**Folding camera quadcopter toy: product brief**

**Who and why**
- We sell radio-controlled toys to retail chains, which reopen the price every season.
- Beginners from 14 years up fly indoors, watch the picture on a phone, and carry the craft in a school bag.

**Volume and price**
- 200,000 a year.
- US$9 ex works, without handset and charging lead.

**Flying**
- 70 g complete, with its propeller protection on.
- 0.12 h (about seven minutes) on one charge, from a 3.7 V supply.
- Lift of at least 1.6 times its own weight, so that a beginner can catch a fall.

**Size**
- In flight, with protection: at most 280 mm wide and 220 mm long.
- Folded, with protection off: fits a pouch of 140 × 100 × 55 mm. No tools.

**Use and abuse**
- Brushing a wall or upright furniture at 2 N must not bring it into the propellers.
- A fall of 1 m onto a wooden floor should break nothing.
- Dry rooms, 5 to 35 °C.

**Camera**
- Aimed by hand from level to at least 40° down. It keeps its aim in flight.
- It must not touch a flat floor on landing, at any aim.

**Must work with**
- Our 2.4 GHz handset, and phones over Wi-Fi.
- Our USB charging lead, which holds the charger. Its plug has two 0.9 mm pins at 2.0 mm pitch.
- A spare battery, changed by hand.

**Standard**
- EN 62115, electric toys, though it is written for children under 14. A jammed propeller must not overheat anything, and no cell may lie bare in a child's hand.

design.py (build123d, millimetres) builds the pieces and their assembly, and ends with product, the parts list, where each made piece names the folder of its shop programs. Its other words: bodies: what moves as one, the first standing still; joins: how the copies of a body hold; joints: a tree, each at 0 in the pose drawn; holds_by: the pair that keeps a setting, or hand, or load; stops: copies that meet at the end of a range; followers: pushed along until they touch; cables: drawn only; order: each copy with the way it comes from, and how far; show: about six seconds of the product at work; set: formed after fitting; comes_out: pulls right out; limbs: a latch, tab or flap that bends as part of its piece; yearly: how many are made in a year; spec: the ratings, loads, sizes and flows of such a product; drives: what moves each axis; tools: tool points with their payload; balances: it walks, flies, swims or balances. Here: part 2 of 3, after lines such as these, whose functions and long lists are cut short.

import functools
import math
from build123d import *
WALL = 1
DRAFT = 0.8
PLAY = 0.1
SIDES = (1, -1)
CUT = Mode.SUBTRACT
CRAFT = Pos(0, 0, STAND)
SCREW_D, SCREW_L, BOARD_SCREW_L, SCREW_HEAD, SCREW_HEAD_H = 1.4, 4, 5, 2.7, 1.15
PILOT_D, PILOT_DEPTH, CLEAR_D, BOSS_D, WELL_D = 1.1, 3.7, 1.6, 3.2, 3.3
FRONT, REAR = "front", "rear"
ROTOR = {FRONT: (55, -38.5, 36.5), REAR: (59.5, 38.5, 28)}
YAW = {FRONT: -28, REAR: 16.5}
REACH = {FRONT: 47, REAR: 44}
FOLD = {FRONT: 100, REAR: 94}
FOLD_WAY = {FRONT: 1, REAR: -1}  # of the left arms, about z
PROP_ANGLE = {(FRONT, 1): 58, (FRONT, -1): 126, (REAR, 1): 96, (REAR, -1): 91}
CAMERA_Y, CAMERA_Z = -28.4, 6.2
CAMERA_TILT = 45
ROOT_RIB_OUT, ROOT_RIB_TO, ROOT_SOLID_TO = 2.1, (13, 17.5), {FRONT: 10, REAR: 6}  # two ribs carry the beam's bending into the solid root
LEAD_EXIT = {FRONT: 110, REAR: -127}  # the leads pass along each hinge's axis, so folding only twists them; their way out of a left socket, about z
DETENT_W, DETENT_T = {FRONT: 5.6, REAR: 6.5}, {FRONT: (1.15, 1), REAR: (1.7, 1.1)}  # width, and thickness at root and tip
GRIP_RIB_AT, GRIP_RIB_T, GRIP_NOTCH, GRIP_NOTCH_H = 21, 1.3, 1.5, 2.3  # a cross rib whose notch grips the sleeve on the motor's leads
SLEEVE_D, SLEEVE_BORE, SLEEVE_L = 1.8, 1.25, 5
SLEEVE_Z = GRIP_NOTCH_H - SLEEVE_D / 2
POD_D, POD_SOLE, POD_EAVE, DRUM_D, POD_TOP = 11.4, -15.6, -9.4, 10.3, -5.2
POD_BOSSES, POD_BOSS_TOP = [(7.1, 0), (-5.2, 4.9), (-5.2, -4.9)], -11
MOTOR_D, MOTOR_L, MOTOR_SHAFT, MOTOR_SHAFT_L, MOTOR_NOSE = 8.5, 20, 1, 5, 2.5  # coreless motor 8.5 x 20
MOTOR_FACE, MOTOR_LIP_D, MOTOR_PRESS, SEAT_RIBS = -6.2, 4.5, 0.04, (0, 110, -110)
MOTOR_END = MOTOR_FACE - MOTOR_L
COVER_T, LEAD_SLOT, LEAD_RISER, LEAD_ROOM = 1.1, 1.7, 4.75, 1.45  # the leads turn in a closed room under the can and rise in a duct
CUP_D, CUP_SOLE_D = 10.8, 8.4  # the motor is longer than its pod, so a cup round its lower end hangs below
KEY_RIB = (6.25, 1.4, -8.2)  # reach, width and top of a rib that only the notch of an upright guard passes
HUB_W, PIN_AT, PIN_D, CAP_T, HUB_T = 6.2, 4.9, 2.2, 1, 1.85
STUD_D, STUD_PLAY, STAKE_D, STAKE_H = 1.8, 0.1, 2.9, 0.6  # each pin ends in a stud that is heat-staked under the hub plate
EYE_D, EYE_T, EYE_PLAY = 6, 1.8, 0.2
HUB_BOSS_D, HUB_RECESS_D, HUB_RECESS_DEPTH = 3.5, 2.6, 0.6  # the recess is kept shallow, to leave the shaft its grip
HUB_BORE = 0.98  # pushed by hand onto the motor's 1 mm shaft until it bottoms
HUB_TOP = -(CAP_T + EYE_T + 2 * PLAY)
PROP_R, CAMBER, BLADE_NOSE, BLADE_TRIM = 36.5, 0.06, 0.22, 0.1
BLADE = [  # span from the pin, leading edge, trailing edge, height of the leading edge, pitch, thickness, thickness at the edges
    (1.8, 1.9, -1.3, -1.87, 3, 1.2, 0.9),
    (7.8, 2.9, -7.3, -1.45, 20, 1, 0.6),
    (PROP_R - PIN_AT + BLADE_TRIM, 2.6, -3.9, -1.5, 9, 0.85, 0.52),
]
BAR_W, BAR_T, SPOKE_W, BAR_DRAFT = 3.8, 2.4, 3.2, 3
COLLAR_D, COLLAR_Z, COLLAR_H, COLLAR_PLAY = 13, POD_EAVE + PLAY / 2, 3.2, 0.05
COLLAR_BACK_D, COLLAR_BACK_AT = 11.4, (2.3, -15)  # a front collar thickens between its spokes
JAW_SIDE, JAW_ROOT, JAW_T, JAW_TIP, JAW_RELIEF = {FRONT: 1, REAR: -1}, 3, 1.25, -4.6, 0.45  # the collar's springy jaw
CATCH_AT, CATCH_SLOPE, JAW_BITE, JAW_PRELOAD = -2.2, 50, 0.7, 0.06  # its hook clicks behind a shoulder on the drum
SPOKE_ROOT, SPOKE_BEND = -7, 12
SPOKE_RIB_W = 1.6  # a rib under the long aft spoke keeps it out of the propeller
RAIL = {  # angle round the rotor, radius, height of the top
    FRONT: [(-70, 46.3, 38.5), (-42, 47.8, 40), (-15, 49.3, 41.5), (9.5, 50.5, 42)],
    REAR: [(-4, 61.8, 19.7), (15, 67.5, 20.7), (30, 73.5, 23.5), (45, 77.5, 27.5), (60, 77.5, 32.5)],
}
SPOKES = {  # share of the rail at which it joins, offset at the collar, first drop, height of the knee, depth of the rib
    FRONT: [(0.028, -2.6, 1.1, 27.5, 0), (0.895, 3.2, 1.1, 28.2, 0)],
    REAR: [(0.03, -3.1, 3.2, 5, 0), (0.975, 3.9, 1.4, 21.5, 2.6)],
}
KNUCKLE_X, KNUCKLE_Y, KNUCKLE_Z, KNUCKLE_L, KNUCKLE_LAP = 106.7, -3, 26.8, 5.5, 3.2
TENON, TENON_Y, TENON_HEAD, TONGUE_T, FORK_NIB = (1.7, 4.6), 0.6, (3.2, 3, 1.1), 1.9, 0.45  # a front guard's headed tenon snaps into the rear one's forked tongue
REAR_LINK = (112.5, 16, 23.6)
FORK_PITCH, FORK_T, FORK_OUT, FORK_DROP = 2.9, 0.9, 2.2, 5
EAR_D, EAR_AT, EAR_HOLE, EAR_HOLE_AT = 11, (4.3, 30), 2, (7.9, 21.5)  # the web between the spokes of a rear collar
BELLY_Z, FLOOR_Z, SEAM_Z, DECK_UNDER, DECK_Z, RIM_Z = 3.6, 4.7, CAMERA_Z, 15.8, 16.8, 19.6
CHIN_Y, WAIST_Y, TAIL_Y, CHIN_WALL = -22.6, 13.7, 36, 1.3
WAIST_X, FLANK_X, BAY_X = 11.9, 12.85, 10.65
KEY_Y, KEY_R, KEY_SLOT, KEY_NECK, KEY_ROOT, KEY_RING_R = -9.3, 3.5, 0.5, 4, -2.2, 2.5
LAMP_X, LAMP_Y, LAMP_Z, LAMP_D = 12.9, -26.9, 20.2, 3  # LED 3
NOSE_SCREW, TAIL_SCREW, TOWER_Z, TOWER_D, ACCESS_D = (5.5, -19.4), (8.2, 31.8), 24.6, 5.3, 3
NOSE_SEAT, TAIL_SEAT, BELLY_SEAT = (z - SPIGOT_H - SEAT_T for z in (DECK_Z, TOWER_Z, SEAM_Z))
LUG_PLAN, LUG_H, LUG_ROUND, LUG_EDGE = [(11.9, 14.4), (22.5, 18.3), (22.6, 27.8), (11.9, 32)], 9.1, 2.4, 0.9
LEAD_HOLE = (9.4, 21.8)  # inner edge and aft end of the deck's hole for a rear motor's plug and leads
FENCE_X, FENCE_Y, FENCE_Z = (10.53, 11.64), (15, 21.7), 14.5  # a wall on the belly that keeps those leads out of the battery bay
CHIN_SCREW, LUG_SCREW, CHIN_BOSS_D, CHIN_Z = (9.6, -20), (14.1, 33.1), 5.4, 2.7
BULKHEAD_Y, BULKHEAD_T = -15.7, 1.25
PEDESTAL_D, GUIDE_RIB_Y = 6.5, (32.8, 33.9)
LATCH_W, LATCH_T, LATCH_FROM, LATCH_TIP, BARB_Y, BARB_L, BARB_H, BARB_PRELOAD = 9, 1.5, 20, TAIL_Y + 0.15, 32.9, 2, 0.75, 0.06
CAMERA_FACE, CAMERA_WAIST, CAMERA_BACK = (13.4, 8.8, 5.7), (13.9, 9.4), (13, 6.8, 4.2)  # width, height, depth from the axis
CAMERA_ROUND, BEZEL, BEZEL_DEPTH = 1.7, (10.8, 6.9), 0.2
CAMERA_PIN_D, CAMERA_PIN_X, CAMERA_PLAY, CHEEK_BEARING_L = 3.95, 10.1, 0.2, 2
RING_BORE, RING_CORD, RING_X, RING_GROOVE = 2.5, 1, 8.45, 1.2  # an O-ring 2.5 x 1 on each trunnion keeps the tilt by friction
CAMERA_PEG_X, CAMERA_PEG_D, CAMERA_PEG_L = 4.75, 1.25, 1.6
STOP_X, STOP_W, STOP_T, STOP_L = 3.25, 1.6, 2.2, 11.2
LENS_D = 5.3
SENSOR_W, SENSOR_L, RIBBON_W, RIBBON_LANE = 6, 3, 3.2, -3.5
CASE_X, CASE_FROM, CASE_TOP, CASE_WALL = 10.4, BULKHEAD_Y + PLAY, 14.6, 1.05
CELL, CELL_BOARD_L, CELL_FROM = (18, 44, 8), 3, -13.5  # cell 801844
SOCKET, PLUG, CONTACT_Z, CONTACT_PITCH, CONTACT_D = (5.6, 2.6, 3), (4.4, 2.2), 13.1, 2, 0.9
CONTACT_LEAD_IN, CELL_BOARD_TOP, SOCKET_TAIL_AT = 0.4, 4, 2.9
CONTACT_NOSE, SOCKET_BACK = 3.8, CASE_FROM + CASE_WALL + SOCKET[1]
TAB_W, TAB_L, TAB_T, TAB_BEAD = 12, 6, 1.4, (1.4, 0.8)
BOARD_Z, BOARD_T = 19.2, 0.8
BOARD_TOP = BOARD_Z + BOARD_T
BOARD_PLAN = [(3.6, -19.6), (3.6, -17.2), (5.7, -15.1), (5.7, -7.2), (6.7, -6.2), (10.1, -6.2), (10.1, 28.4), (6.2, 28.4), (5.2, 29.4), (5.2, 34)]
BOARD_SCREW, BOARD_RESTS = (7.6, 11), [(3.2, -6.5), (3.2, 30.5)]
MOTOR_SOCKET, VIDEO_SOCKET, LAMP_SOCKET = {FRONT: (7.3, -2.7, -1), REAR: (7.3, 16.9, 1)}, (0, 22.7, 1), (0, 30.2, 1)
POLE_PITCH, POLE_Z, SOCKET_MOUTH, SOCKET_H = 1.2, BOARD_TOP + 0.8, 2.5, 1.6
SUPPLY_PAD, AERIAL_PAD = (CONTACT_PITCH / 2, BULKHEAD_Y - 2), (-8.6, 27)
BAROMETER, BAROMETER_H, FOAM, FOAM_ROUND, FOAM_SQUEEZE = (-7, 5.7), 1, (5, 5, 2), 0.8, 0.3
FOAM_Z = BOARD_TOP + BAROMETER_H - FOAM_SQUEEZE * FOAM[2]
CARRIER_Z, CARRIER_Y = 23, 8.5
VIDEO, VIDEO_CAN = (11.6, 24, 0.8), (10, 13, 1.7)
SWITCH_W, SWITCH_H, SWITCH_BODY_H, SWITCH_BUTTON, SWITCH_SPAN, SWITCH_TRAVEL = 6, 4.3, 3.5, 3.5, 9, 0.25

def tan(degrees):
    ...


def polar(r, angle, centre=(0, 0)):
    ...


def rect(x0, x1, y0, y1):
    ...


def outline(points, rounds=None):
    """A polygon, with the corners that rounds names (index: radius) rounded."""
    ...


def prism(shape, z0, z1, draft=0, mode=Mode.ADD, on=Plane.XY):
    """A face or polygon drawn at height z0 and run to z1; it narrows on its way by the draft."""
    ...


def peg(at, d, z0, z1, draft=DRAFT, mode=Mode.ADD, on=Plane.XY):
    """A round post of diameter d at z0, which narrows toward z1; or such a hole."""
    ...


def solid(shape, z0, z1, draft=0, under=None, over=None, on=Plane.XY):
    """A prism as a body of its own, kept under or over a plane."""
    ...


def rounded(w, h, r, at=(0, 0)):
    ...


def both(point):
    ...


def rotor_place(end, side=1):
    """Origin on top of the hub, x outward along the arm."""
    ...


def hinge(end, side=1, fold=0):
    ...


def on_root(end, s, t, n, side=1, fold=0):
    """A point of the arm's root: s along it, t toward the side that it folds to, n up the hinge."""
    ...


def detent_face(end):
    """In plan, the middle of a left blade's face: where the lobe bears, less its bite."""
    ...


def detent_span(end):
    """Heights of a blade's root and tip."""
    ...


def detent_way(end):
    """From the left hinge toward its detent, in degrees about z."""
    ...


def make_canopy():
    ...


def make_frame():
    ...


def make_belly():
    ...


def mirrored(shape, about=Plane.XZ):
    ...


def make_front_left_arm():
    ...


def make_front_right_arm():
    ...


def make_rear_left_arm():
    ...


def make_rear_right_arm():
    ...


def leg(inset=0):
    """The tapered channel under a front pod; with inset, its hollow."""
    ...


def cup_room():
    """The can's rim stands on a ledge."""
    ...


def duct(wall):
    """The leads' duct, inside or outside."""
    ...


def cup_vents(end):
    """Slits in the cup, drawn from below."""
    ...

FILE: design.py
def pod_cover(end):
    """Shuts a pod from below and holds the motor up against its lip. The can is its pilot."""
    under, ledge = POD_SOLE - COVER_T, MOTOR_END - 0.5
    sole = MOTOR_END - LEAD_ROOM - WALL
    with BuildPart() as cover:
        with BuildSketch(Plane.XY.offset(under)):
            Circle(POD_D / 2)
            with Locations(*POD_BOSSES):
                Circle(BOSS_D / 2 + 0.1)
            for x, y in POD_BOSSES:
                Rectangle(math.hypot(x, y), BOSS_D - 0.2, math.degrees(math.atan2(y, x)), (Align.MIN, Align.CENTER))
        extrude(amount=COVER_T)
        peg((0, 0), CUP_D, under, ledge, 0.55)
        neck = CUP_D - 2 * (under - ledge) * tan(0.55)
        peg((0, 0), neck, ledge, sole, math.degrees(math.atan((neck - CUP_SOLE_D) / 2 / (ledge - sole))))
        add(duct(WALL))
        if end == FRONT:
            add(leg())
            add(leg(WALL), mode=CUT)
        add(cup_room(), mode=CUT)
        add(cup_vents(end), mode=CUT)
        for at in POD_BOSSES:
            peg(at, CLEAR_D, under, POD_SOLE, 0, CUT)
    return cover.part


def make_leg_cover():
    return pod_cover(FRONT)


def make_pod_cover():
    return pod_cover(REAR)


def make_lead_sleeve():
    with BuildPart() as sleeve:
        peg((0, 0), SLEEVE_D, -SLEEVE_L / 2, SLEEVE_L / 2, 0, on=Plane.YZ)
        peg((0, 0), SLEEVE_BORE, -SLEEVE_L / 2, SLEEVE_L / 2, 0, CUT, Plane.YZ)
    return sleeve.part


# Propellers

def make_hub_cap(staked=True):
    """As staked, or with the plain studs that leave the mould."""
    head = HUB_TOP - HUB_T + STAKE_H + PLAY
    with BuildPart() as cap:
        with BuildSketch():
            SlotCenterToCenter(2 * PIN_AT, HUB_W)
        extrude(amount=-CAP_T)
        peg((0, 0), HUB_BOSS_D, -CAP_T, HUB_TOP)
        for at in both((PIN_AT, 0)):  # the blades swing on these pins
            peg(at, PIN_D, -CAP_T, HUB_TOP, 0)
            peg(at, STUD_D, HUB_TOP, head, 0)
            if staked:
                peg(at, STAKE_D, head, head - STAKE_H, 0)
            else:
                peg(at, STUD_D, head, head - 1.15 * STAKE_H * (STAKE_D / STUD_D) ** 2, 4)
        peg((0, 0), HUB_RECESS_D, 0, -HUB_RECESS_DEPTH, 8, CUT)
        peg((0, 0), HUB_BORE, MOTOR_FACE + MOTOR_SHAFT_L, HUB_TOP, 0, CUT)
    return cap.part


def make_hub_plate():
    with BuildPart() as plate:
        with BuildSketch(Plane.XY.offset(HUB_TOP)):
            SlotCenterToCenter(2 * PIN_AT, HUB_W)
        extrude(amount=-HUB_T)
        fillet(plate.edges().group_by(Axis.Z)[0], 0.4)
        for at in both((PIN_AT, 0)):
            peg(at, STUD_D + STUD_PLAY, HUB_TOP, HUB_TOP - HUB_T, 0, CUT)
            peg(at, STAKE_D + PLAY, HUB_TOP - HUB_T + STAKE_H + PLAY, HUB_TOP - HUB_T, -5, CUT)
        peg((0, 0), HUB_BORE, HUB_TOP, HUB_TOP - HUB_T, 0, CUT)
        peg((0, 0), HUB_BORE + 0.5, HUB_TOP - HUB_T, HUB_TOP - HUB_T + 0.3, 40, CUT)
    return plate.part


def camber_curve(section, face=0, past=BLADE_TRIM):
    """The control points of a parabola across the blade: its upper face (1), its lower face (-1) or the line between them."""
    _, leading, trailing, height, pitch, thickness, edge = section
    chord = leading - trailing
    rise, over = CAMBER * chord + face * (thickness - edge) / 2, past / chord
    ends = -4 * rise * over * (1 + over)
    return [(leading - u * chord, height + face * edge / 2 - u * chord * tan(pitch) + z) for u, z in ((-over, ends), (0.5, 2 * rise - ends), (1 + over, ends))]


@functools.cache
def make_ccw_blade():
    top, tip = -CAP_T - PLAY, BLADE[-1][0] - BLADE_TRIM
    plan = [(min(span, tip), y + BLADE_NOSE + 2 * BLADE_TRIM) for span, y, *_ in BLADE] + [(min(span, tip), y) for span, _, y, *_ in BLADE[::-1]]
    with BuildPart() as blade:
        for section in BLADE:
            upper, lower = camber_curve(section, 1), camber_curve(section, -1)
            with BuildSketch(Plane.YZ.offset(section[0])):
                with BuildLine():
                    Bezier(*upper)
                    Line(upper[-1], lower[-1])
                    Bezier(*lower[::-1])
                    ThreePointArc(lower[0], (upper[0][0] + BLADE_NOSE, (upper[0][1] + lower[0][1]) / 2), upper[0])
                make_face()
        loft(ruled=True)
        prism(outline(plan, {2: 1.4, 3: 1.4, 4: 2}), 0, -9, mode=Mode.INTERSECT)
        peg((0, 0), EYE_D, top, top - EYE_T, 0)
        peg((0, 0), PIN_D + EYE_PLAY, 0, HUB_TOP, 0, CUT)
    return blade.part


def make_cw_blade():
    return mirrored(make_ccw_blade())


# Guards, built round the left rotors with x outward

def bar(points, ways, ruled=False):
    """A rail through points of its top face, heading along ways; its sections stand upright."""
    sections = []
    for point, way in zip(map(Vector, points), map(Vector, ways)):
        flat = Vector(way.X, way.Y, 0)
        depth, half = BAR_T * way.length / flat.length, BAR_W / 2
        top = half - BAR_T * tan(BAR_DRAFT)
        sections.append(Plane(point, Vector(0, 0, 1).cross(flat), flat) * outline([(-half, -depth), (half, -depth), (top, 0), (-top, 0)]))
    loft(sections, ruled=ruled)


def rail_line(end):
    return Edge.make_spline([Vector(*polar(r, angle), z - ROTOR[end][2]) for angle, r, z in RAIL[end]])


def spoke(end, share, aside, drop, knee_z, rib):
    """Runs out from the collar, and turns up into the rail."""
    tip, knee_z = rail_line(end) @ share, knee_z - ROTOR[end][2]
    angle = math.degrees(math.atan2(tip.Y, tip.X))
    foot = Vector(*polar(aside, angle + 90))
    out = Vector(tip.X, tip.Y) - foot
    on, length, start = Plane(foot, out, (0, 0, 1)), out.length, math.sqrt((COLLAR_D / 2 - 0.3) ** 2 - (abs(aside) + SPOKE_W / 2) ** 2 + 2) - 1
    knee, dip = length - 0.55 * (tip.Z - knee_z) - 1.5, SPOKE_ROOT - drop
    top = [(start, SPOKE_ROOT), (SPOKE_BEND - 4, SPOKE_ROOT), (SPOKE_BEND, dip), (knee, knee_z), (length - BAR_W / 2 + 0.4, tip.Z - 0.7)]
    under = [(length + BAR_W / 2 - 0.5, tip.Z - 0.7), (length + BAR_W / 2 - 0.6, tip.Z - BAR_T + 0.4), (knee + 1.6, knee_z - BAR_T), (SPOKE_BEND, dip - BAR_T), (SPOKE_BEND - 4, COLLAR_Z), (start, COLLAR_Z)]
    with BuildPart() as body:
        prism(outline(top + under, {1: 4, 2: 6, 3: 9, 7: 11, 8: 8, 9: 2}), -3, 3, on=Plane(foot, on.x_dir, -on.y_dir))
        prism(rect(-2, length + 5, -SPOKE_W / 2 - 0.15, SPOKE_W / 2 + 0.15), min(knee_z, dip) - BAR_T - 1, max(tip.Z, SPOKE_ROOT) + 1, 0.7, Mode.INTERSECT, on)
        if rib:
            keel = [(start, SPOKE_ROOT - 1.5), (SPOKE_BEND, dip - 1), (knee, knee_z - 1), (knee, knee_z - BAR_T + 0.6), (length / 2, (dip + knee_z) / 2 - BAR_T - rib), (SPOKE_BEND, dip - BAR_T - rib), (start, COLLAR_Z - rib)]
            prism(outline(keel, {4: 60, 5: 8}), -SPOKE_RIB_W / 2, SPOKE_RIB_W / 2, on=Plane(foot, on.x_dir, -on.y_dir))
            prism(rounded(3 * POD_D, POD_D + 0.3, POD_D / 2 + 0.1, (-POD_D + 0.15, 0)), COLLAR_Z, POD_SOLE, -DRAFT, CUT)
    return body.part


def guard_ring(end):
    """The rail, its two spokes and the C that clips onto the pod from the side."""
    r, line, shares, top = (DRUM_D + COLLAR_PLAY) / 2, rail_line(end), [k / 8 for k in range(9)], COLLAR_Z + COLLAR_H
    tip, back = DRUM_D / 2 - JAW_BITE, COLLAR_D / 2 - JAW_T
    hook = [(CATCH_AT + JAW_PRELOAD + (y - DRUM_D / 2) / tan(CATCH_SLOPE), y) for y in (back, tip)]
    jaw = [(0, back), *hook, (hook[1][0] - 0.4, tip), (JAW_TIP, back), (JAW_TIP, back + 0.8), (CATCH_AT - 0.8, COLLAR_D / 2), (0, COLLAR_D / 2)]
    mouth = [(0, 8), (-8, 8), (-8, -8), (-2.6, -8), (-2.6, -r - 0.4), (-1.6, -r), (0, -r)]
    key = [polar(KEY_RIB[0], YAW[end])[1] + side * (KEY_RIB[1] / 2 + 0.25) for side in SIDES] + [polar(r - 0.3, YAW[end])[1] + side * (KEY_RIB[1] / 2 + 0.25) for side in SIDES]

    def handed(points):
        return [(x, JAW_SIDE[end] * y) for x, y in points]

    peg((0, 0), COLLAR_D, COLLAR_Z, top, 0)
    for row in SPOKES[end]:
        add(spoke(end, *row))
    peg((0, 0), 2 * r, COLLAR_Z, top, 0, CUT)
    peg((0, JAW_SIDE[end] * (back - r + 0.4)), 2 * r - 0.8, COLLAR_Z, top, 0, CUT)  # only the jaw's hook bears
    prism(handed(mouth), COLLAR_Z, top, mode=CUT)
    prism(handed(jaw), COLLAR_Z + JAW_RELIEF, top)
    prism(rect(0, KEY_RIB[0] + 0.2, min(key), max(key)), COLLAR_Z, KEY_RIB[2] + 0.15, mode=CUT)
    bar([line @ share for share in shares], [line % share for share in shares])
    return line, Vector(KNUCKLE_X, KNUCKLE_Y, KNUCKLE_Z) - Vector(ROTOR[end])


@functools.cache
def make_front_left_guard():
    with BuildPart() as guard:
        peg(polar(*COLLAR_BACK_AT), COLLAR_BACK_D, COLLAR_Z, COLLAR_Z + COLLAR_H, 0)
        line, knuckle = guard_ring(FRONT)
        crest, foot = line @ 1, knuckle + Vector(0, -KNUCKLE_L, 0)
        fall, ease = foot - crest, Vector(0, 0, 1.1)
        bar([crest, crest + fall * 0.13 + ease, foot - fall * 0.13 - ease, foot, knuckle + Vector(0, KNUCKLE_LAP - PLAY, 0)], [line % 1, fall, fall, (0, 1, 0), (0, 1, 0)], True)
        at, through = (knuckle.X, knuckle.Y + TENON_Y), knuckle.Z - BAR_T - TONGUE_T
        prism(rounded(*TENON, 0.2, at), knuckle.Z - 1, through - PLAY)
        prism(rounded(*TENON_HEAD[:2], 0.3, at), through - PLAY, through - PLAY - TENON_HEAD[2], 5)
        back, out = Vector((line % 0).X, (line % 0).Y) * -1, BAR_W / 2
        prong = outline([(out - 1, -0.4), (out + FORK_OUT, -0.4), (out + FORK_OUT - 0.2, -FORK_DROP), (out + 0.3, -FORK_DROP), (out + 0.2, 0.4 - BAR_T), (out - 1, 0.4 - BAR_T)], {1: 1.4, 2: 0.7, 3: 0.7})
        for at in (0.1, 0.1 + FORK_PITCH):
            prism(prong, -at, -at - FORK_T, on=Plane(line @ 0, Vector(0, 0, 1).cross(back), back))
    return guard.part


@functools.cache
def make_rear_left_guard():
    with BuildPart() as guard:
        peg(polar(*EAR_AT), EAR_D, COLLAR_Z, COLLAR_Z + COLLAR_H - 0.7)
        line, knuckle = guard_ring(REAR)
        peg(polar(*EAR_HOLE_AT), EAR_HOLE, COLLAR_Z + COLLAR_H, COLLAR_Z + 0.9, DRAFT, CUT)
        link = [knuckle + Vector(0, KNUCKLE_LAP, 0), knuckle + Vector(0, 2 * KNUCKLE_LAP, 0), Vector(REAR_LINK) - Vector(ROTOR[REAR]), line @ 0]
        bar(link, [(0, 1, 0), (0, 1, 0), link[3] - link[1], line % 0], True)
        tongue = rect(knuckle.X - BAR_W / 2, knuckle.X + BAR_W / 2, knuckle.Y - KNUCKLE_LAP, knuckle.Y + 2 * KNUCKLE_LAP)
        prism(outline(tongue, {0: 0.4, 1: 0.4}), knuckle.Z - BAR_T, knuckle.Z - BAR_T - TONGUE_T)
        w, ledge = TENON[0] / 2 + PLAY / 2, TENON_Y - TENON[1] / 2 - PLAY / 2
        slot = [(w, ledge + TENON[1] + PLAY), (w, ledge), (w - FORK_NIB, ledge), (w - FORK_NIB, ledge - 0.4), (w + PLAY, -KNUCKLE_LAP)]
        prism([(knuckle.X + side * x, knuckle.Y + y) for side in SIDES for x, y in slot[::side]], knuckle.Z - BAR_T, knuckle.Z - BAR_T - TONGUE_T, mode=CUT)
    return guard.part


def make_front_right_guard():
    return mirrored(make_front_left_guard(), Plane.YZ)


def make_rear_right_guard():
    return mirrored(make_rear_left_guard(), Plane.YZ)


# Camera, built on its axis with z toward the lens

def camera_half(size, way, inset=0):
    w, h, depth = size
    with BuildPart() as half:
        for z, (u, v) in ((0, CAMERA_WAIST), (way * (depth - inset * (1.2 if way > 0 else 1)), (w, h))):
            with BuildSketch(Plane.XY.offset(z)):
                RectangleRounded(u - 2 * inset, v - 2 * inset, CAMERA_ROUND - inset)
        loft(ruled=True)
        if not inset:
            fillet(half.edges().group_by(Axis.Z)[-1 if way > 0 else 0], 0.5)
    return half.part


def half_pins(way):
    """Each half of the housing carries half of each trunnion, so the cheeks hold it shut."""
    with BuildPart() as pins:
        peg((0, 0), CAMERA_PIN_D, CAMERA_WAIST[0] / 2 - 0.6, RING_X - RING_GROOVE / 2, 0, on=Plane.YZ)
        peg((0, 0), RING_BORE, RING_X - RING_GROOVE / 2, CAMERA_PIN_X, 0, on=Plane.YZ)
        peg((0, 0), RING_BORE + RING_CORD, RING_X + RING_GROOVE / 2, CAMERA_PIN_X, 15, on=Plane.YZ)
        mirror(about=Plane.YZ)
        split(bisect_by=Plane.XY, keep=Keep.TOP if way > 0 else Keep.BOTTOM)
    return pins.part


def make_camera_front():
    depth = CAMERA_FACE[2]
    with BuildPart() as front:
        add(camera_half(CAMERA_FACE, 1))
        add(half_pins(1))
        add(camera_half(CAMERA_FACE, 1, WALL), mode=CUT)
        prism(rounded(*BEZEL, 1), depth, depth - BEZEL_DEPTH, 20, CUT)
        peg((0, 0), LENS_D + PLAY, 0, depth, 0, CUT)
        for at in both((CAMERA_PEG_X, 0)):
            peg(at, 2 * (CAMERA_PEG_X - SENSOR_W / 2 - PLAY), depth - 1, 0)
            peg(at, CAMERA_PEG_D, 0, CAMERA_PEG_L + 0.3, 0, CUT)
            peg(at, CAMERA_PEG_D, CAMERA_PEG_L + 0.3, depth - 1.2, DRAFT, CUT)
    return front.part


def make_camera_back():
    depth = CAMERA_BACK[2]
    with BuildPart() as back:
        add(camera_half(CAMERA_BACK, -1))
        add(half_pins(-1))
        add(camera_half(CAMERA_BACK, -1, WALL), mode=CUT)
        for at in both((CAMERA_PEG_X, 0)):
            peg(at, 2.4, 0.5 - depth, 0)
            peg(at, CAMERA_PEG_D - 1.5 * PLAY, 0, CAMERA_PEG_L - 0.3, 0)
            peg(at, CAMERA_PEG_D - 1.5 * PLAY, CAMERA_PEG_L - 0.3, CAMERA_PEG_L, 30)
        for side in SIDES:
            prism(rect(side * STOP_X - STOP_W / 2, side * STOP_X + STOP_W / 2, -STOP_T / 2, STOP_T / 2), 0.3 - depth, -STOP_L, 0.5)
            prism(rect(side * 2.4 - 0.6, side * 2.4 + 0.6, -1.5, 1.5), 0.5 - depth, depth_of_sensor(), 0.5)  # these bear on the sensor
        prism(rect(-RIBBON_W / 2 - 0.1, RIBBON_W / 2 + 0.1, 0.2, 1.4), -depth, WALL - depth, mode=CUT)
    return back.part


def depth_of_sensor():
    return CAMERA_FACE[2] - 1.2 * WALL - SENSOR_L


def make_friction_ring():
    with BuildPart() as ring:
        Torus((RING_BORE + RING_CORD) / 2, RING_CORD / 2)
    return ring.part


def make_camera_module():
    with BuildPart() as module:
        back = depth_of_sensor()
        prism(rect(-SENSOR_W / 2, SENSOR_W / 2, -SENSOR_W / 2, SENSOR_W / 2), back, back + SENSOR_L)
        peg((0, 0), LENS_D, back + SENSOR_L, CAMERA_FACE[2], 0)
        peg((0, 0), LENS_D - 1.4, CAMERA_FACE[2], CAMERA_FACE[2] - 0.5, 45, CUT)
        with Locations((0, 0, CAMERA_FACE[2] - 1.9)):
            Sphere(1.8)
    return module.part


# Battery cassette

def case_room():
    return solid(rect(CASE_WALL - CASE_X, CASE_X - CASE_WALL, CASE_FROM + CASE_WALL, TAIL_Y - 1.1), CASE_TOP, FLOOR_Z + PLAY + CASE_WALL, 0.6)

def make_battery_tray():
    low, window, (bead, bead_h) = FLOOR_Z + PLAY, BARB_Y - BARB_H + BARB_PRELOAD, TAB_BEAD
    with BuildPart() as tray:
        prism(outline(rect(-CASE_X, CASE_X, CASE_FROM, TAIL_Y - 0.5), {0: 1.4, 1: 1.4}), CASE_TOP, low, 0.6)
        prism(rect(1.4 - FLANK_X, FLANK_X - 1.4, TAIL_Y - 1.2, TAIL_Y + 0.1), CASE_TOP, low, 0.6)  # the cap that shuts the bay
        prism(outline(rect(-TAB_W / 2, TAB_W / 2, TAIL_Y - 0.5, TAIL_Y + TAB_L), {2: 1.5, 3: 1.5}), CASE_TOP, CASE_TOP - TAB_T)
        for z, way in ((CASE_TOP, 1), (CASE_TOP - TAB_T, -1)):  # a bead on each face of the tab, for finger and thumb
            prism(rounded(TAB_W - 3, bead, 0.5, (0, TAIL_Y + TAB_L - bead / 2 - 0.2)), z, z + way * bead_h, 10)
        add(case_room(), mode=CUT)
        prism(rect(0.5 - CASE_X, CASE_X - 0.5, window - 1.25, window), low + 0.5, CASE_TOP - 3, 0.6)  # keeps the catch and a probing nail off the cell
        prism(rect(-CONTACT_NOSE / 2, CONTACT_NOSE / 2, CASE_FROM - 1, CASE_FROM + CASE_WALL + 0.1), CASE_TOP, CONTACT_Z - SOCKET[2] / 2, mode=CUT)
        prism(rect(0.6 - LATCH_W / 2, LATCH_W / 2 - 0.6, window, BARB_Y + BARB_L + PLAY), low, low + CASE_WALL, mode=CUT)
    return tray.part


def make_battery_lid():
    length = TAIL_Y - 0.1 - CASE_FROM
    with BuildPart() as lid:
        prism(outline(rect(-CASE_X, CASE_X, CASE_FROM, CASE_FROM + length), {0: 1.4, 1: 1.4}), CASE_TOP, CASE_TOP + WALL, 3)
        x, y0, y1 = CASE_X - CASE_WALL - 0.05, CASE_FROM + CASE_WALL + 0.05, TAIL_Y - 1.15
        prism(rect(-x, x, y0, y1), CASE_TOP, CASE_TOP - 0.6, 5)
        prism(rect(CASE_WALL - x, x - CASE_WALL, y0 + CASE_WALL, y1 - CASE_WALL), CASE_TOP - 0.6, CASE_TOP, 5, CUT)
        prism(rect(-SOCKET[0] / 2 - 0.3, SOCKET[0] / 2 + 0.3, y0 - 1, y0 + 2), CASE_TOP - 0.6, CASE_TOP, mode=CUT)
        prism(rect(-SOCKET[0] / 2 - 1, SOCKET[0] / 2 + 1, SOCKET_BACK, SOCKET_BACK + 1.1), CASE_TOP, CONTACT_Z - SOCKET[2] / 2 - 1, 0.6)  # backs the socket against the plug's push, and keeps it off the cell
    return lid.part


def make_cell():
    w, length, t = CELL
    with BuildPart() as cell:
        prism(rounded(w, t, 1.5, (0, t / 2)), -CELL_BOARD_L, -length, on=Plane.XZ)
        prism(rect(1 - w / 2, w / 2 - 1, 0, CELL_BOARD_L), 0.5, CELL_BOARD_TOP)  # the protection board under its tape
        for at in both((CONTACT_PITCH / 2, CASE_FROM + SOCKET_TAIL_AT - CELL_FROM)):
            peg(at, CONTACT_D + 0.1, CELL_BOARD_TOP, CELL_BOARD_TOP - 1.5, 0, CUT)
    return cell.part


def make_battery_socket():
    """Stands on the cell's protection board, and is soldered to it by two tails."""
    w, length, h = SOCKET
    foot = FLOOR_Z + PLAY + CASE_WALL + CELL_BOARD_TOP - CONTACT_Z
    with BuildPart() as socket:
        prism(rect(-w / 2, w / 2, CASE_WALL + 0.08, CASE_WALL + length), foot, h / 2)
        prism(rect(-CONTACT_NOSE / 2, CONTACT_NOSE / 2, 0, length), -h / 2, h / 2)
        for x, _ in both((CONTACT_PITCH / 2, 0)):
            peg((x, 0), CONTACT_D, 0, -3.1, 0, CUT, Plane.XZ)
            peg((x, 0), CONTACT_D + 2 * CONTACT_LEAD_IN, 0, -0.7, 30, CUT, Plane.XZ)
            peg((x, SOCKET_TAIL_AT), CONTACT_D, foot, foot - 1.3, 0)
    return socket.part


def make_battery_plug():
    """Hangs from the flight board, on which it is soldered before the board goes in."""
    w, length = PLUG
    top, low = BOARD_Z - CONTACT_Z, -SOCKET[2] / 2
    with BuildPart() as plug:
        prism(rect(-w / 2, w / 2, -BULKHEAD_T - length, -BULKHEAD_T), low, top)
        chamfer(plug.edges().group_by(Axis.Z)[0], 0.3)
        prism(rect(-CONTACT_NOSE / 2, CONTACT_NOSE / 2, -BULKHEAD_T, 0), low + 0.3, -low)
        for at in both((CONTACT_PITCH / 2, 0)):
            peg(at, CONTACT_D, 0, -2.5, 0, on=Plane.XZ)
            peg(at, CONTACT_D, -2.5, -2.9, 35, on=Plane.XZ)
            peg((at[0], SUPPLY_PAD[1] - BULKHEAD_Y), CONTACT_D, top, BOARD_TOP + 0.7 - CONTACT_Z, 0)
    return plug.part


# Boards

def board_outline():
    return BOARD_PLAN + [(-x, y) for x, y in BOARD_PLAN[::-1]]


def wire_holes():
    """Place and drill of the holes for the battery plug and the aerial."""
    return [(at, CONTACT_D + 0.3) for at in both(SUPPLY_PAD)] + [(AERIAL_PAD, 0.6)]


def make_flight_board():
    with BuildPart() as board:
        prism(board_outline(), 0, BOARD_T)
        for at, d in wire_holes() + [(at, CLEAR_D) for at in both(BOARD_SCREW)]:
            peg(at, d, 0, BOARD_T, 0, CUT)
    return board.part


def carrier_wells():
    with BuildPart() as wells:
        for at in both(BOARD_SCREW):
            peg(at, WELL_D, CARRIER_Z + WALL, BOARD_TOP + WALL, 1)
    return wells.part


def make_carrier():
    """A table over the flight board: its two feet clamp the board, the video module is taped on top, and a foam pad under it presses on the barometer."""
    with BuildPart() as carrier:
        prism(rounded(*VIDEO[:2], 1.5, (0, CARRIER_Y)), CARRIER_Z, CARRIER_Z + WALL)
        prism(outline(rect(BAROMETER[0] - FOAM[0] / 2, 0, BAROMETER[1] - FOAM[1] / 2, BOARD_SCREW[1]), {0: 1}), CARRIER_Z, CARRIER_Z + WALL)
        for at in both(BOARD_SCREW):
            peg(at, WELL_D + 2 * WALL, CARRIER_Z + WALL, BOARD_TOP, 1)
            peg(at, CLEAR_D, BOARD_TOP, CARRIER_Z, 0, CUT)
        add(carrier_wells(), mode=CUT)
        prism(rounded(FOAM[0] - 0.4, FOAM[1] - 0.4, FOAM_ROUND, BAROMETER), CARRIER_Z, FOAM_Z + FOAM[2], 3)
        for side in SIDES:
            prism(rounded(6, 6, 1, (0, CARRIER_Y + side * 5.5)), CARRIER_Z, CARRIER_Z + WALL, mode=CUT)
    return carrier.part


def make_video_module():
    (w, length, t), (can_w, can_l, can_h) = VIDEO, VIDEO_CAN
    with BuildPart() as module:
        prism(rounded(w, length, 1), 0, t)
        prism(rounded(can_w, can_l, 0.5, (0, 2)), t, t + can_h)
        prism(rect(RIBBON_LANE - 2.2, RIBBON_LANE + 2.2, 0.5 - length / 2, 3.5 - length / 2), t, t + 1.2)  # the ribbon's socket
    return module.part


def make_foam_pad():
    with BuildPart() as pad:
        prism(rounded(*FOAM[:2], FOAM_ROUND), 0, FOAM[2])
    return pad.part


def make_switch_body():
    with BuildPart() as body:
        prism(rect(-SWITCH_W / 2, SWITCH_W / 2, -SWITCH_W / 2, SWITCH_W / 2), 0, SWITCH_BODY_H)
        peg((0, 0), SWITCH_BUTTON + 0.2, SWITCH_BODY_H - 1.3, SWITCH_BODY_H, 0, CUT)
        for side in SIDES:
            prism(rect(-SWITCH_SPAN / 2, SWITCH_SPAN / 2, side * 2.25 - 0.35, side * 2.25 + 0.35), 0, 0.3)
    return body.part


def make_switch_button():
    with BuildPart() as button:
        peg((0, 0), SWITCH_BUTTON, SWITCH_BODY_H - 0.8, SWITCH_H, 0)
    return button.part


def make_lamp():
    with BuildPart() as lamp:
        peg((0, 0), 3.8, 0, 1, 0)
        peg((0, 0), LAMP_D, 1, 3.7, 0)
        with Locations((0, 0, 3.7)):
            Sphere(LAMP_D / 2)
        for at in both((1.25, 0)):
            prism(rect(at[0] - 0.25, at[0] + 0.25, -0.25, 0.25), 0, -1.5)
    return lamp.part


def make_motor_can():
    with BuildPart() as can:
        peg((0, 0), MOTOR_D, 0, -MOTOR_L, 0)
        fillet(can.edges().group_by(Axis.Z)[-1], 0.4)
        chamfer(can.edges().group_by(Axis.Z)[0], 0.3)
        peg((0, 0), MOTOR_NOSE, 0, 0.5, 0)
        peg((0, 0), MOTOR_D - 1.6, -MOTOR_L, 0.4 - MOTOR_L, 0, CUT)
        peg((0, 0), MOTOR_SHAFT + 0.06, 0.5, 2 - MOTOR_L, 0, CUT)
        prism(rect(-1.5, 0.5, -0.7, 0.7), 0.4 - MOTOR_L, -1.25 - MOTOR_L)  # the leads leave the end cap here
    return can.part


def make_motor_shaft():
    with BuildPart() as shaft:
        peg((0, 0), MOTOR_SHAFT, 3 - MOTOR_L, MOTOR_SHAFT_L, 0)
        chamfer(shaft.edges().group_by(Axis.Z)[-1], 0.1)
    return shaft.part


def make_screw(length=SCREW_L):
    with BuildPart() as screw:
        peg((0, 0), SCREW_HEAD, 0, SCREW_HEAD_H, 0)
        fillet(screw.edges().group_by(Axis.Z)[-1], 0.5)
        peg((0, 0), SCREW_D, 0, 1.1 - length, 0)
        peg((0, 0), SCREW_D, 1.1 - length, -length, 26)
        for w, h in ((0.75, 0.18), (0.18, 0.75)):
            prism(rect(-w, w, -h, h), SCREW_HEAD_H, 0.5, mode=CUT)
    return screw.part


# Assembly

CORNERS = [(FRONT, 1), (FRONT, -1), (REAR, 1), (REAR, -1)]
CW_CORNERS, CCW_CORNERS = [(FRONT, 1), (REAR, -1)], [(FRONT, -1), (REAR, 1)]  # neighbours are of opposite hand, or it could not yaw
UPWARD = Rot(180, 0, 0)
CAMERA_PLACE = Location((0, CAMERA_Y, CAMERA_Z), (90, 0, 0))


def prop_place(end, side):
    x, y, z = ROTOR[end]
    return Location((side * x, y, z), (0, 0, PROP_ANGLE[end, side]))


def blade_places(corners):
    return [prop_place(*corner) * Rot(0, 0, turn) * Pos(PIN_AT, 0, 0) for corner in corners for turn in (0, 180)]


if __name__ == "__main__":
    screw, can, shaft, cap, plate, lamp = make_screw(), make_motor_can(), make_motor_shaft(), make_hub_cap(), make_hub_plate(), make_lamp()
    leg_cover, rear_cover, cw_blade, ccw_blade = make_leg_cover(), make_pod_cover(), make_cw_blade(), make_ccw_blade()
    board_screw, ring, sleeve = make_screw(BOARD_SCREW_L), make_friction_ring(), make_lead_sleeve()
    assembly = Compound(children=[
        CRAFT * make_frame(),  # Frame-1
        CRAFT * make_canopy(),  # Canopy-1
        CRAFT * make_belly(),  # Belly-1
        CRAFT * rotor_place(FRONT, 1) * make_front_left_arm(),  # Front left arm-1
        CRAFT * rotor_place(FRONT, -1) * make_front_right_arm(),  # Front right arm-1
        CRAFT * rotor_place(REAR, 1) * make_rear_left_arm(),  # Rear left arm-1
        CRAFT * rotor_place(REAR, -1) * make_rear_right_arm(),  # Rear right arm-1
        *[CRAFT * rotor_place(FRONT, side) * leg_cover for side in SIDES],  # Leg cover
        *[CRAFT * rotor_place(REAR, side) * rear_cover for side in SIDES],  # Pod cover
        *[CRAFT * rotor_place(*corner) * Pos(0, 0, MOTOR_FACE) * can for corner in CORNERS],  # Motor can
        *[CRAFT * Location(hinge(*corner)) * Pos(GRIP_RIB_AT, 0, SLEEVE_Z) * sleeve for corner in CORNERS],  # Lead sleeve
        *[CRAFT * prop_place(*corner) * Pos(0, 0, MOTOR_FACE) * shaft for corner in CORNERS],  # Motor shaft
        *[CRAFT * prop_place(*corner) * plate for corner in CORNERS],  # Hub plate
        *[CRAFT * prop_place(*corner) * cap for corner in CORNERS],  # Hub cap
        *[CRAFT * place * cw_blade for place in blade_places(CW_CORNERS)],  # CW blade
        *[CRAFT * place * ccw_blade for place in blade_places(CCW_CORNERS)],  # CCW blade
        CRAFT * Location(ROTOR[FRONT]) * make_front_left_guard(),  # Front left guard-1
        CRAFT * Location(both(ROTOR[FRONT])[1]) * make_front_right_guard(),  # Front right guard-1
        CRAFT * Location(ROTOR[REAR]) * make_rear_left_guard(),  # Rear left guard-1
        CRAFT * Location(both(ROTOR[REAR])[1]) * make_rear_right_guard(),  # Rear right guard-1
        CRAFT * CAMERA_PLACE * make_camera_front(),  # Camera front-1
        CRAFT * CAMERA_PLACE * make_camera_back(),  # Camera back-1
        CRAFT * CAMERA_PLACE * make_camera_module(),  # Camera module-1
        *[CRAFT * Location(at, (0, 90, 0)) * ring for at in both((RING_X, CAMERA_Y, CAMERA_Z))],  # Friction ring
        *[CRAFT * Location(at, (90, 0, 90)) * lamp for at in both((LAMP_X, LAMP_Y, LAMP_Z))],  # Lamp
        CRAFT * make_battery_tray(),  # Battery tray-1
        CRAFT * make_battery_lid(),  # Battery lid-1
        CRAFT * Location((0, CELL_FROM, FLOOR_Z + PLAY + CASE_WALL)) * make_cell(),  # Cell-1
        CRAFT * Location((0, CASE_FROM, CONTACT_Z)) * make_battery_socket(),  # Battery socket-1
        CRAFT * Location((0, BULKHEAD_Y, CONTACT_Z)) * make_battery_plug(),  # Battery plug-1
        CRAFT * Location((0, 0, BOARD_Z)) * make_flight_board(),  # Flight board-1
        CRAFT * Location((0, KEY_Y, BOARD_TOP)) * make_switch_body(),  # Switch body-1
        CRAFT * Location((0, KEY_Y, BOARD_TOP)) * make_switch_button(),  # Switch button-1
        CRAFT * Location((*BAROMETER, FOAM_Z)) * make_foam_pad(),  # Foam pad-1
        CRAFT * make_carrier(),  # Carrier-1
        CRAFT * Location((0, CARRIER_Y, CARRIER_Z + WALL)) * make_video_module(),  # Video module-1
        *[CRAFT * rotor_place(*corner) * Pos(*at, POD_SOLE - COVER_T) * UPWARD * screw for corner in CORNERS for at in POD_BOSSES],  # Pod screw
        *[CRAFT * Pos(*at, BELLY_SEAT) * UPWARD * screw for at in both(CHIN_SCREW) + both(LUG_SCREW)],  # Belly screw
        *[CRAFT * Pos(at) * UPWARD * screw for at in both((*NOSE_SCREW, NOSE_SEAT)) + both((*TAIL_SCREW, TAIL_SEAT))],  # Canopy screw
        *[CRAFT * Pos(*at, BOARD_TOP + WALL) * board_screw for at in both(BOARD_SCREW)],  # Board screw
    ])

MOTOR = "brushed coreless motor 8520, shaft 1, 3.7 V 2 A, 38000 rpm without load, 0.6 ohm, leads 0.6 x 110 with keyed plug"
ORANGE, BLACK = "#f4702a plastic", "#3a3c42 plastic"
UP, DOWN, AFT = [0, 0, 1], [0, 0, -1], [0, 1, 0]
HAND = {1: "left", -1: "right"}
BLADE_SWING = (-89, 123)  # of an anticlockwise blade, until it meets its hub
GUARD_OFF, LATCH_BEND, JAW_BEND, DETENT_BEND = 45, 3.8, 8.5, {FRONT: 4.6, REAR: 3}
GUARDS_OFF = {"left guards": GUARD_OFF, "right guards": GUARD_OFF}
TRAIL = {FRONT: (-86, 0, 0), REAR: (-80, 90, -50)}  # a left rotor and its two blades, turned for folding
TUCKED = (-175, 85, -84)  # the same on a folded rear arm, so that the front arm passes over
# At 78 g a rotor hovers at 12000 rpm on 1.4 A (a rear one on 1.5 A), and loses 1.1 to 1.4 W. At full throttle the 3.7 V cell sags
# to 3.1 V; a rotor then turns 16300 rpm on 2.4 A and lifts 0.35 N, 1.8 times its share. The torques are those of 2 A and of the 3 A limit.
ROTOR_SPEED, ROTOR_TORQUE, PEAK_TORQUE = 16300 * 6, 0.00177, 0.0027
LEAD_D, FINE_D, RIBBON_T, LEAD_BEND = 0.6, 0.4, 0.3, 3.25
RIBBON_FOLD_R, RIBBON_FOLD_Y = 0.6, -17.2
VIDEO_Z = CARRIER_Z + WALL + VIDEO[2] / 2


def moulded(names, material, finish):
    return {name: {"folder": name.lower().replace(" ", "_"), "material": material, "finish": finish} for name in names}


def stood(point):
    """A point of the craft as it stands on its feet."""
    return list(CRAFT.position + Vector(point))


def called(corner, what):
    return f"{corner[0]} {HAND[corner[1]]} {what}"


def copy_at(corner, piece):
    """The name of a corner's copy of a piece."""
    k = CORNERS.index(corner)
    if piece in ("arm", "guard"):
        return called(corner, piece).capitalize() + "-1"
    if piece == "cover":
        return f"{'Leg' if corner[0] == FRONT else 'Pod'} cover-{k % 2 + 1}"
    return f"{piece}-{k + 1}"


def screws_at(corner):
    return [f"Pod screw-{len(POD_BOSSES) * CORNERS.index(corner) + k + 1}" for k in range(len(POD_BOSSES))]


def blades_at(corner):
    hand, corners = ("CW", CW_CORNERS) if corner in CW_CORNERS else ("CCW", CCW_CORNERS)
    return [f"{hand} blade-{2 * corners.index(corner) + k}" for k in (1, 2)]


def numbered(piece, count):
    return [f"{piece}-{k + 1}" for k in range(count)]


def corner_bodies(corner):
    return {
        called(corner, "arm"): [copy_at(corner, piece) for piece in ("arm", "cover", "Motor can", "Lead sleeve")] + screws_at(corner),
        called(corner, "rotor"): [copy_at(corner, piece) for piece in ("Motor shaft", "Hub plate", "Hub cap")],
        **{called(corner, f"blade {k + 1}"): [blade] for k, blade in enumerate(blades_at(corner))},
    }


def stowed(corner, angles):
    end, side = corner
    rotor, *blades = angles
    turn = (90 + side * (PROP_ANGLE[end, 1] + rotor - 90)) - PROP_ANGLE[corner]
    return {called(corner, "rotor"): turn, **{called(corner, f"blade {k + 1}"): side * angle for k, angle in enumerate(blades)}}


def corner_joints(corner):
    end, side = corner
    axis, spin = hinge(*corner), 1 if corner in CCW_CORNERS else -1
    first = {**stowed((REAR, side), TUCKED), called((REAR, side), "fold"): FOLD[REAR]} if end == FRONT else {}
    return [
        {"name": called(corner, "fold"), "type": "hinge", "on": "frame", "moves": called(corner, "arm"), "at": stood(axis.origin), "axis": list(axis.z_dir * (side * FOLD_WAY[end])),
         "range": [0, FOLD[end]], "after": {**GUARDS_OFF, **first, **stowed(corner, TRAIL[end])}, "holds_by": [called(corner, "detent"), copy_at(corner, "arm")], "lifted": True},
        {"name": called(corner, "rotor"), "type": "hinge", "on": called(corner, "arm"), "moves": called(corner, "rotor"), "at": stood(rotor_place(*corner).position), "axis": UP},
        *[{"name": called(corner, f"blade {k + 1}"), "type": "hinge", "on": called(corner, "rotor"), "moves": called(corner, f"blade {k + 1}"), "at": stood(place.position), "axis": UP,
           "range": sorted(spin * angle for angle in BLADE_SWING), "holds_by": "load"} for k, place in enumerate(blade_places([corner]))],
    ]


def detent_limb(corner):
    end, side = corner
    (root, tip), way = detent_span(end), math.copysign(1, detent_span(end)[1] - detent_span(end)[0])
    x, y = polar(DETENT_T[end][0] / 2, detent_way(end), detent_face(end))
    u, v = polar(way, detent_way(end) + 90)
    wide, long = DETENT_T[end][0] / 2 + abs(u) * DETENT_W[end] / 2 + 0.15, DETENT_W[end] / 2 + 0.25
    low, high = sorted((root + way * PLAY, tip + way * PLAY))
    return {"name": called(corner, "detent"), "of": "Frame-1", "box": [[side * x - wide, y - long, low], [side * x + wide, y + long, high]],
            "at": stood((side * x, y, root)), "axis": [u, side * v, 0], "range": [0, DETENT_BEND[end]]}


def jaw_limb(corner):
    end, side = corner
    way, root = JAW_SIDE[end], math.sqrt(((COLLAR_D + DRUM_D) / 4) ** 2 - JAW_ROOT ** 2)
    xs, ys = sorted(((JAW_TIP - 0.2) * side, JAW_ROOT * side)), sorted((3 * way, (COLLAR_D / 2 + 0.3) * way))
    return {"name": called(corner, "jaw"), "of": copy_at(corner, "guard"), "box": [[xs[0], ys[0], COLLAR_Z - 0.2], [xs[1], ys[1], COLLAR_Z + COLLAR_H + 0.2]],
            "at": stood(rotor_place(*corner).position + Vector(JAW_ROOT * side, root * way, COLLAR_Z)), "axis": [0, 0, -side * way], "range": [0, JAW_BEND]}


def lead(d, finish, corners):
    """A wire along a row of (body, point), each corner bent round."""
    bodies, points = [body for body, _ in corners], [Vector(point) for _, point in corners]
    ways = [(b - a).normalized() for a, b in zip(points, points[1:])]
    through = [(bodies[0], points[0], ways[0])]
    for body, point, u, v in zip(bodies[1:], points[1:], ways, ways[1:]):
        back = LEAD_BEND * d * tan(u.get_angle(v) / 2)
        through += [(body, point - u * back, u), (body, point + v * back, v)]
    through.append((bodies[-1], points[-1], ways[-1]))
    return {"d": d, "finish": finish + " plastic", "through": [[body, stood(point), list(way)] for body, point, way in through]}


def on_frame(*points, side=1):
    return [("frame", (side * x, y, z)) for x, y, z in points]


def pole(socket, k, poles):
    """Where the lead of a pole leaves its plug."""
    x, y, way = socket
    return x + (k - (poles - 1) / 2) * POLE_PITCH, y + way * SOCKET_MOUTH, POLE_Z


def motor_lead(corner, k):
    """Up the duct beside the can, along the arm, through a trunnion on the hinge's axis, and to a socket on top of the board."""
    end, side = corner
    pod, t, (x, y, z) = rotor_place(*corner), (LEAD_D + 0.02) * (k - 0.5), pole(MOTOR_SOCKET[end], k, 2)
    under, n = MOTOR_END - 0.95, 0.9 if end == FRONT else 1.6
    in_pod = [(pod * Pos(u, side * FOLD_WAY[end] * t, w)).position for u, w in ((-1.5, under), (-LEAD_RISER, under), (-LEAD_RISER, POD_SOLE + 1.8))]
    gripped = [(GRIP_RIB_AT + way * (SLEEVE_L / 2 + 0.8), t, SLEEVE_Z) for way in (1, -1)]
    in_arm = [on_root(end, *at, side) for at in ((REACH[end] - 11, 2.3 + t, SLEEVE_Z), (GRIP_RIB_AT + 6.5, 2.3 + t, SLEEVE_Z), *gripped, (ROOT_SOLID_TO[end], t, n), (0, t, n))]
    if end == FRONT:
        axis, level = on_root(end, 0, 0, 0), DECK_Z + LEAD_D / 2 + 0.05
        turn = polar(-t, LEAD_EXIT[end] + 90, axis)
        to_socket = [(*turn, level), (*polar(PEDESTAL_D / 2 + 0.8, LEAD_EXIT[end], turn), level), (x, y - 3, z)]
    else:
        *axis, level = on_root(end, 0, 0, LUG_H - WALL - 1.1)
        turn, lane = polar(t, LEAD_EXIT[end] + 90, axis), LEAD_HOLE[1] - 1.8 + t
        over = z + 2 * LEAD_BEND * LEAD_D + 0.1
        to_socket = [(*turn, level), (12.4, lane, level - 0.6), (12.3, lane, FENCE_Z), (11, lane, DECK_Z + 0.5), (11, lane, over), (x, y + 3.8, over), (x, y + 3.8, z)]
    colours = ("red", "blue") if corner in CW_CORNERS else ("white", "black")
    return lead(LEAD_D, colours[k], [(called(corner, "arm"), at) for at in in_pod + in_arm] + on_frame(*to_socket, (x, y, z), side=side))


def lamp_lead(side, k):
    """It runs the canopy's length to a socket in the tail, so that it is plugged in with the canopy lying beside the frame."""
    (x, y, z), pin = pole(LAMP_SOCKET, 2 + k, 4), LAMP_Z + 1.25 * (2 * k - 1)
    turn, lane, low, beside, high = LAMP_Y + 3.6, 3.2, BOARD_TOP + 1.2 + 0.5 * k, VIDEO[0] / 2 + 0.5 + 0.5 * k, CARRIER_Z + WALL + 1.6
    way = [(LAMP_X, LAMP_Y + 1.5, pin), (LAMP_X, turn, pin), (lane, turn, low), (lane, -15, low), (beside, -6, high), (beside, 24, high), (x, 30, high), (x, y + 1.5, high), (x, y + 1.5, z), (x, y, z)]
    return lead(FINE_D, ("black", "red")[k], on_frame(*way, side=side))


def video_lead(k):
    x, y, z = pole(VIDEO_SOCKET, k, 3)
    return lead(FINE_D, ("black", "yellow", "red")[k], on_frame((x, y, z), (x, y + 1.5, z), (x, y + 1.5, VIDEO_Z), (x, CARRIER_Y + VIDEO[1] / 2, VIDEO_Z)))


def ribbon_edge(side):
    """One edge of the camera's ribbon: up through the deck, aside by two folds at 45 degrees, and straight past the switch into the video board's socket."""
    x, riser, top = side * (RIBBON_W - RIBBON_T) / 2, CHIN_Y + 1.3, VIDEO_Z + VIDEO[2] / 2 + 0.2
    at, along, up = Vector(x, RIBBON_FOLD_Y - x, top - 4 * RIBBON_FOLD_R), Vector(-1, 1, 0).normalized(), Vector(UP)
    in_camera = [("camera", (x, y, CAMERA_Z + 0.8)) for y in (CAMERA_Y - depth_of_sensor(), riser)]
    edge = lead(RIBBON_T, "brown", in_camera + on_frame((x, riser, at.Z), at - Vector(0, 0.5, 0)))
    for across in (along.cross(up), up.cross(along)):
        for turn in (0, math.pi / 2, math.pi):
            point = at + (along * turn + across * math.sin(turn) + up * (1 - math.cos(turn))) * RIBBON_FOLD_R
            edge["through"].append(["frame", stood(point), list((along + across * math.cos(turn) + up * math.sin(turn)).normalized())])
        at = Vector(x + RIBBON_LANE - along.X * math.pi * RIBBON_FOLD_R, point.Y, point.Z)
    edge["through"].append(["frame", stood((x + RIBBON_LANE, CARRIER_Y - VIDEO[1] / 2 + 0.5, top)), AFT])
    return edge


def arm_steps(corner):
    return {"group": called(corner, "arm"), "steps": [
        {"put": [copy_at(corner, "arm")]},
        {"put": [copy_at(corner, "Motor can"), copy_at(corner, "Motor shaft")], "from": DOWN, "travel": 25},
        {"put": [copy_at(corner, "Lead sleeve")], "from": list(-hinge(*corner).z_dir), "travel": 5},
        {"put": [copy_at(corner, "cover")], "from": DOWN, "travel": 20},
        {"put": screws_at(corner), "from": DOWN, "travel": 25},
    ]}


def propeller_steps(corner):
    return [
        {"group": called(corner, "propeller"), "steps": [
            {"put": [copy_at(corner, "Hub cap")]},
            {"put": blades_at(corner), "from": DOWN, "travel": 10},
            {"put": [copy_at(corner, "Hub plate")], "from": DOWN, "travel": 10},
        ]},
        {"put": ["@" + called(corner, "propeller")], "from": UP, "travel": 15},
    ]


def guard_steps(side):
    return [
        {"group": f"{HAND[side]} guards", "steps": [{"put": [copy_at((REAR, side), "guard")]}, {"put": [copy_at((FRONT, side), "guard")], "from": [0, -1, 0], "travel": 10}]},
        {"put": [f"@{HAND[side]} guards"], "from": [side, 0, 0], "travel": 20},
    ]


def spun(turns, end, angles=None):
    """The rotors of one end after so many turns, and stowed if angles are given."""
    pose = {}
    for corner in ((end, 1), (end, -1)):
        pose.update(stowed(corner, angles) if angles else {called(corner, "rotor"): 0})
        pose[called(corner, "rotor")] += 360 * turns * (1 if corner in CCW_CORNERS else -1)
    return pose


def folded(end):
    return {called((end, side), "fold"): FOLD[end] for side in SIDES}


product = {
    "name": "Folding camera quadcopter",
    "yearly": 200000,
    "pieces": {
        **moulded(["Frame", "Canopy", "Belly"], "ABS", ORANGE),
        **moulded(["Front left arm", "Front right arm", "Rear left arm", "Rear right arm"], "PC", ORANGE),  # they take the falls
        **moulded(["Leg cover", "Pod cover", "Camera front", "Camera back", "Battery tray", "Battery lid", "Carrier"], "ABS", ORANGE),
        "Hub cap": {"folder": "hub_cap", "material": "PP", "finish": BLACK, "set": True},
        **moulded(["Hub plate"], "PP", ORANGE),
        **moulded(["CW blade", "CCW blade", "Front left guard", "Front right guard", "Rear left guard", "Rear right guard"], "PP", BLACK),
        "Flight board": {"folder": "flight_board", "material": "FR4", "finish": "green"},
        "Foam pad": {"folder": "foam_pad", "material": "foam", "finish": "black foam"},
        "Motor can": {"bought": MOTOR, "material": "steel, nickel plated", "finish": "nickel", "grams": 4.8},
        "Motor shaft": {"bought": MOTOR, "material": "stainless steel", "finish": "steel", "grams": 0.18},
        "Lead sleeve": {"bought": "silicone cable sleeve 1.2 x 0.3, 5 long", "material": "silicone", "finish": "black rubber", "grams": 0.01},
        "Camera module": {"bought": "VGA camera module 6 x 6 with lens and ribbon, 2.8 V", "material": "plastic and glass", "finish": "black plastic", "grams": 0.4},
        "Video module": {"bought": "Wi-Fi video board 2.4 GHz for one lithium cell, 3.7 V 0.8 W (works down to 3.0 V), with wire aerial and keyed plug", "material": "FR4", "finish": "blue", "grams": 1.8},
        "Friction ring": {"bought": "ORING 2.5x1"},
        "Lamp": {"bought": "white LED 3 mm, 20 mA, on leads 0.4 x 85 with keyed plug", "material": "epoxy", "finish": "clear", "grams": 0.1},
        "Cell": {"bought": "lithium polymer cell 801844, 3.7 V, 600 mAh, 25C, with protection board (cuts off at 15 A) and thermistor", "material": "cell in aluminium foil", "finish": "silver foil", "grams": 14.5},
        "Battery socket": {"bought": "right-angle battery socket with lead-ins and solder tails, 2 poles, 2.0 mm pitch, 9 A, 15 A in bursts", "material": "PA6 with brass contacts", "finish": "white plastic", "grams": 0.15},
        "Battery plug": {"bought": "right-angle battery header with solid 0.9 pins, 2 poles, 2.0 mm pitch, 9 A, 15 A in bursts", "material": "PA6 with brass contacts", "finish": "white plastic", "grams": 0.15},
        "Switch body": {"bought": "tactile switch 6 x 6 x 4.3, surface mount, 1.6 N", "material": "pa6", "finish": "black plastic", "grams": 0.25},
        "Switch button": {"bought": "tactile switch 6 x 6 x 4.3, surface mount, 1.6 N", "material": "pom", "finish": "grey plastic", "grams": 0.025},
        **{name: {"bought": "TAPPING 1.4x4"} for name in ("Pod screw", "Belly screw", "Canopy screw")},
        "Board screw": {"bought": "TAPPING 1.4x5"},
    },
    "bodies": {
        "frame": ["Frame-1"],
        **{body: copies for corner in CORNERS for body, copies in corner_bodies(corner).items()},
        **{f"{HAND[side]} guards": [copy_at((end, side), "guard") for end in (FRONT, REAR)] for side in SIDES},
        "camera": ["Camera front-1", "Camera back-1", "Camera module-1", *numbered("Friction ring", 2)],
        "battery": ["Battery tray-1", "Battery lid-1", "Cell-1", "Battery socket-1"],
        "switch button": ["Switch button-1"],
    },
    "joins": [
        *[[copy_at(corner, a), copy_at(corner, b), "press"] for corner in CORNERS for a, b in (("Motor can", "arm"), ("Lead sleeve", "arm"), ("Hub plate", "Motor shaft"), ("Hub cap", "Motor shaft"))],
        *[[copy_at(corner, "Hub cap"), copy_at(corner, "Hub plate"), "stake"] for corner in CORNERS],
        *[[copy_at((FRONT, side), "guard"), copy_at((REAR, side), "guard"), "snap"] for side in SIDES],
        *[[lamp_copy, "Canopy-1", "glue"] for lamp_copy in numbered("Lamp", 2)],
        ["Camera back-1", "Camera front-1", "glue"],
        ["Battery lid-1", "Battery tray-1", "glue"],  # ABS cement on the rim and the spigot
        ["Battery socket-1", "Cell-1", "solder"],
        ["Cell-1", "Battery tray-1", "glue"],  # double-sided tape under one face
        ["Battery plug-1", "Flight board-1", "solder"],
        ["Switch body-1", "Flight board-1", "solder"],
        ["Foam pad-1", "Carrier-1", "glue"],
        ["Video module-1", "Carrier-1", "glue"],  # double-sided tape
    ],
    "joints": [
        *[joint for corner in CORNERS for joint in corner_joints(corner)],
        *[{"name": f"{HAND[side]} guards", "type": "slide", "on": "frame", "moves": f"{HAND[side]} guards", "at": stood(rotor_place(FRONT, side).position), "axis": [side, 0, 0],
           "range": [0, GUARD_OFF], "comes_out": True, "holds_by": [called((FRONT, side), "jaw"), copy_at((FRONT, side), "arm")]} for side in SIDES],
        {"name": "camera tilt", "type": "hinge", "on": "frame", "moves": "camera", "at": stood(CAMERA_PLACE.position), "axis": [1, 0, 0], "range": [0, CAMERA_TILT], "holds_by": ["Friction ring-1", "Frame-1"]},
        {"name": "battery", "type": "slide", "on": "frame", "moves": "battery", "at": stood((0, TAIL_Y, CONTACT_Z)), "axis": AFT, "range": [0, 55], "comes_out": True, "holds_by": ["latch", "Battery tray-1"]},
        # A finger works the switch through the canopy's key tongue, which bends by its play and this travel
        {"name": "switch", "type": "slide", "on": "frame", "moves": "switch button", "at": stood((0, KEY_Y, BOARD_TOP + SWITCH_H)), "axis": DOWN, "range": [0, SWITCH_TRAVEL]},
    ],
    "stops": [
        *[{"joint": called(corner, "fold"), "at": at, "between": [copy_at(corner, "arm"), "Canopy-1" if corner[0] == FRONT else "Frame-1" if at else "Belly-1"]} for corner in CORNERS for at in (0, FOLD[corner[0]])],
        {"joint": "camera tilt", "at": 0, "between": ["Camera back-1", "Belly-1"]},
        {"joint": "camera tilt", "at": CAMERA_TILT, "between": ["Camera back-1", "Frame-1"]},
        {"joint": "battery", "at": 0, "between": ["Battery tray-1", "Frame-1"]},
    ],
    "limbs": [
        *[limb(corner) for limb in (detent_limb, jaw_limb) for corner in CORNERS],
        {"name": "latch", "of": "Belly-1", "box": [[-LATCH_W / 2 - 0.3, LATCH_FROM, FLOOR_Z - LATCH_T - 0.3], [LATCH_W / 2 + 0.3, LATCH_TIP + 0.3, SEAM_Z]], "at": stood((0, LATCH_FROM, FLOOR_Z - LATCH_T / 2)), "axis": [-1, 0, 0], "range": [0, LATCH_BEND]},
    ],
    "followers": [
        *[{"joint": called(corner, "detent"), "between": [called(corner, "detent"), copy_at(corner, "arm")], "toward": -1} for corner in CORNERS],
        *[{"joint": called(corner, "jaw"), "between": [called(corner, "jaw"), copy_at(corner, "arm")], "toward": -1} for corner in CORNERS],
        {"joint": "latch", "between": ["latch", "Battery tray-1"], "toward": -1},
    ],

    "drives": [{"joint": called(corner, "rotor"), "by": [copy_at(corner, "Motor can"), copy_at(corner, "Motor shaft")], "rated": ROTOR_TORQUE, "peak": PEAK_TORQUE, "speed": ROTOR_SPEED} for corner in CORNERS],
    "tools": [{"on": "Camera module-1", "at": stood((0, CAMERA_Y - CAMERA_FACE[2], CAMERA_Z)), "payload_kg": 0}],
    "balances": True,
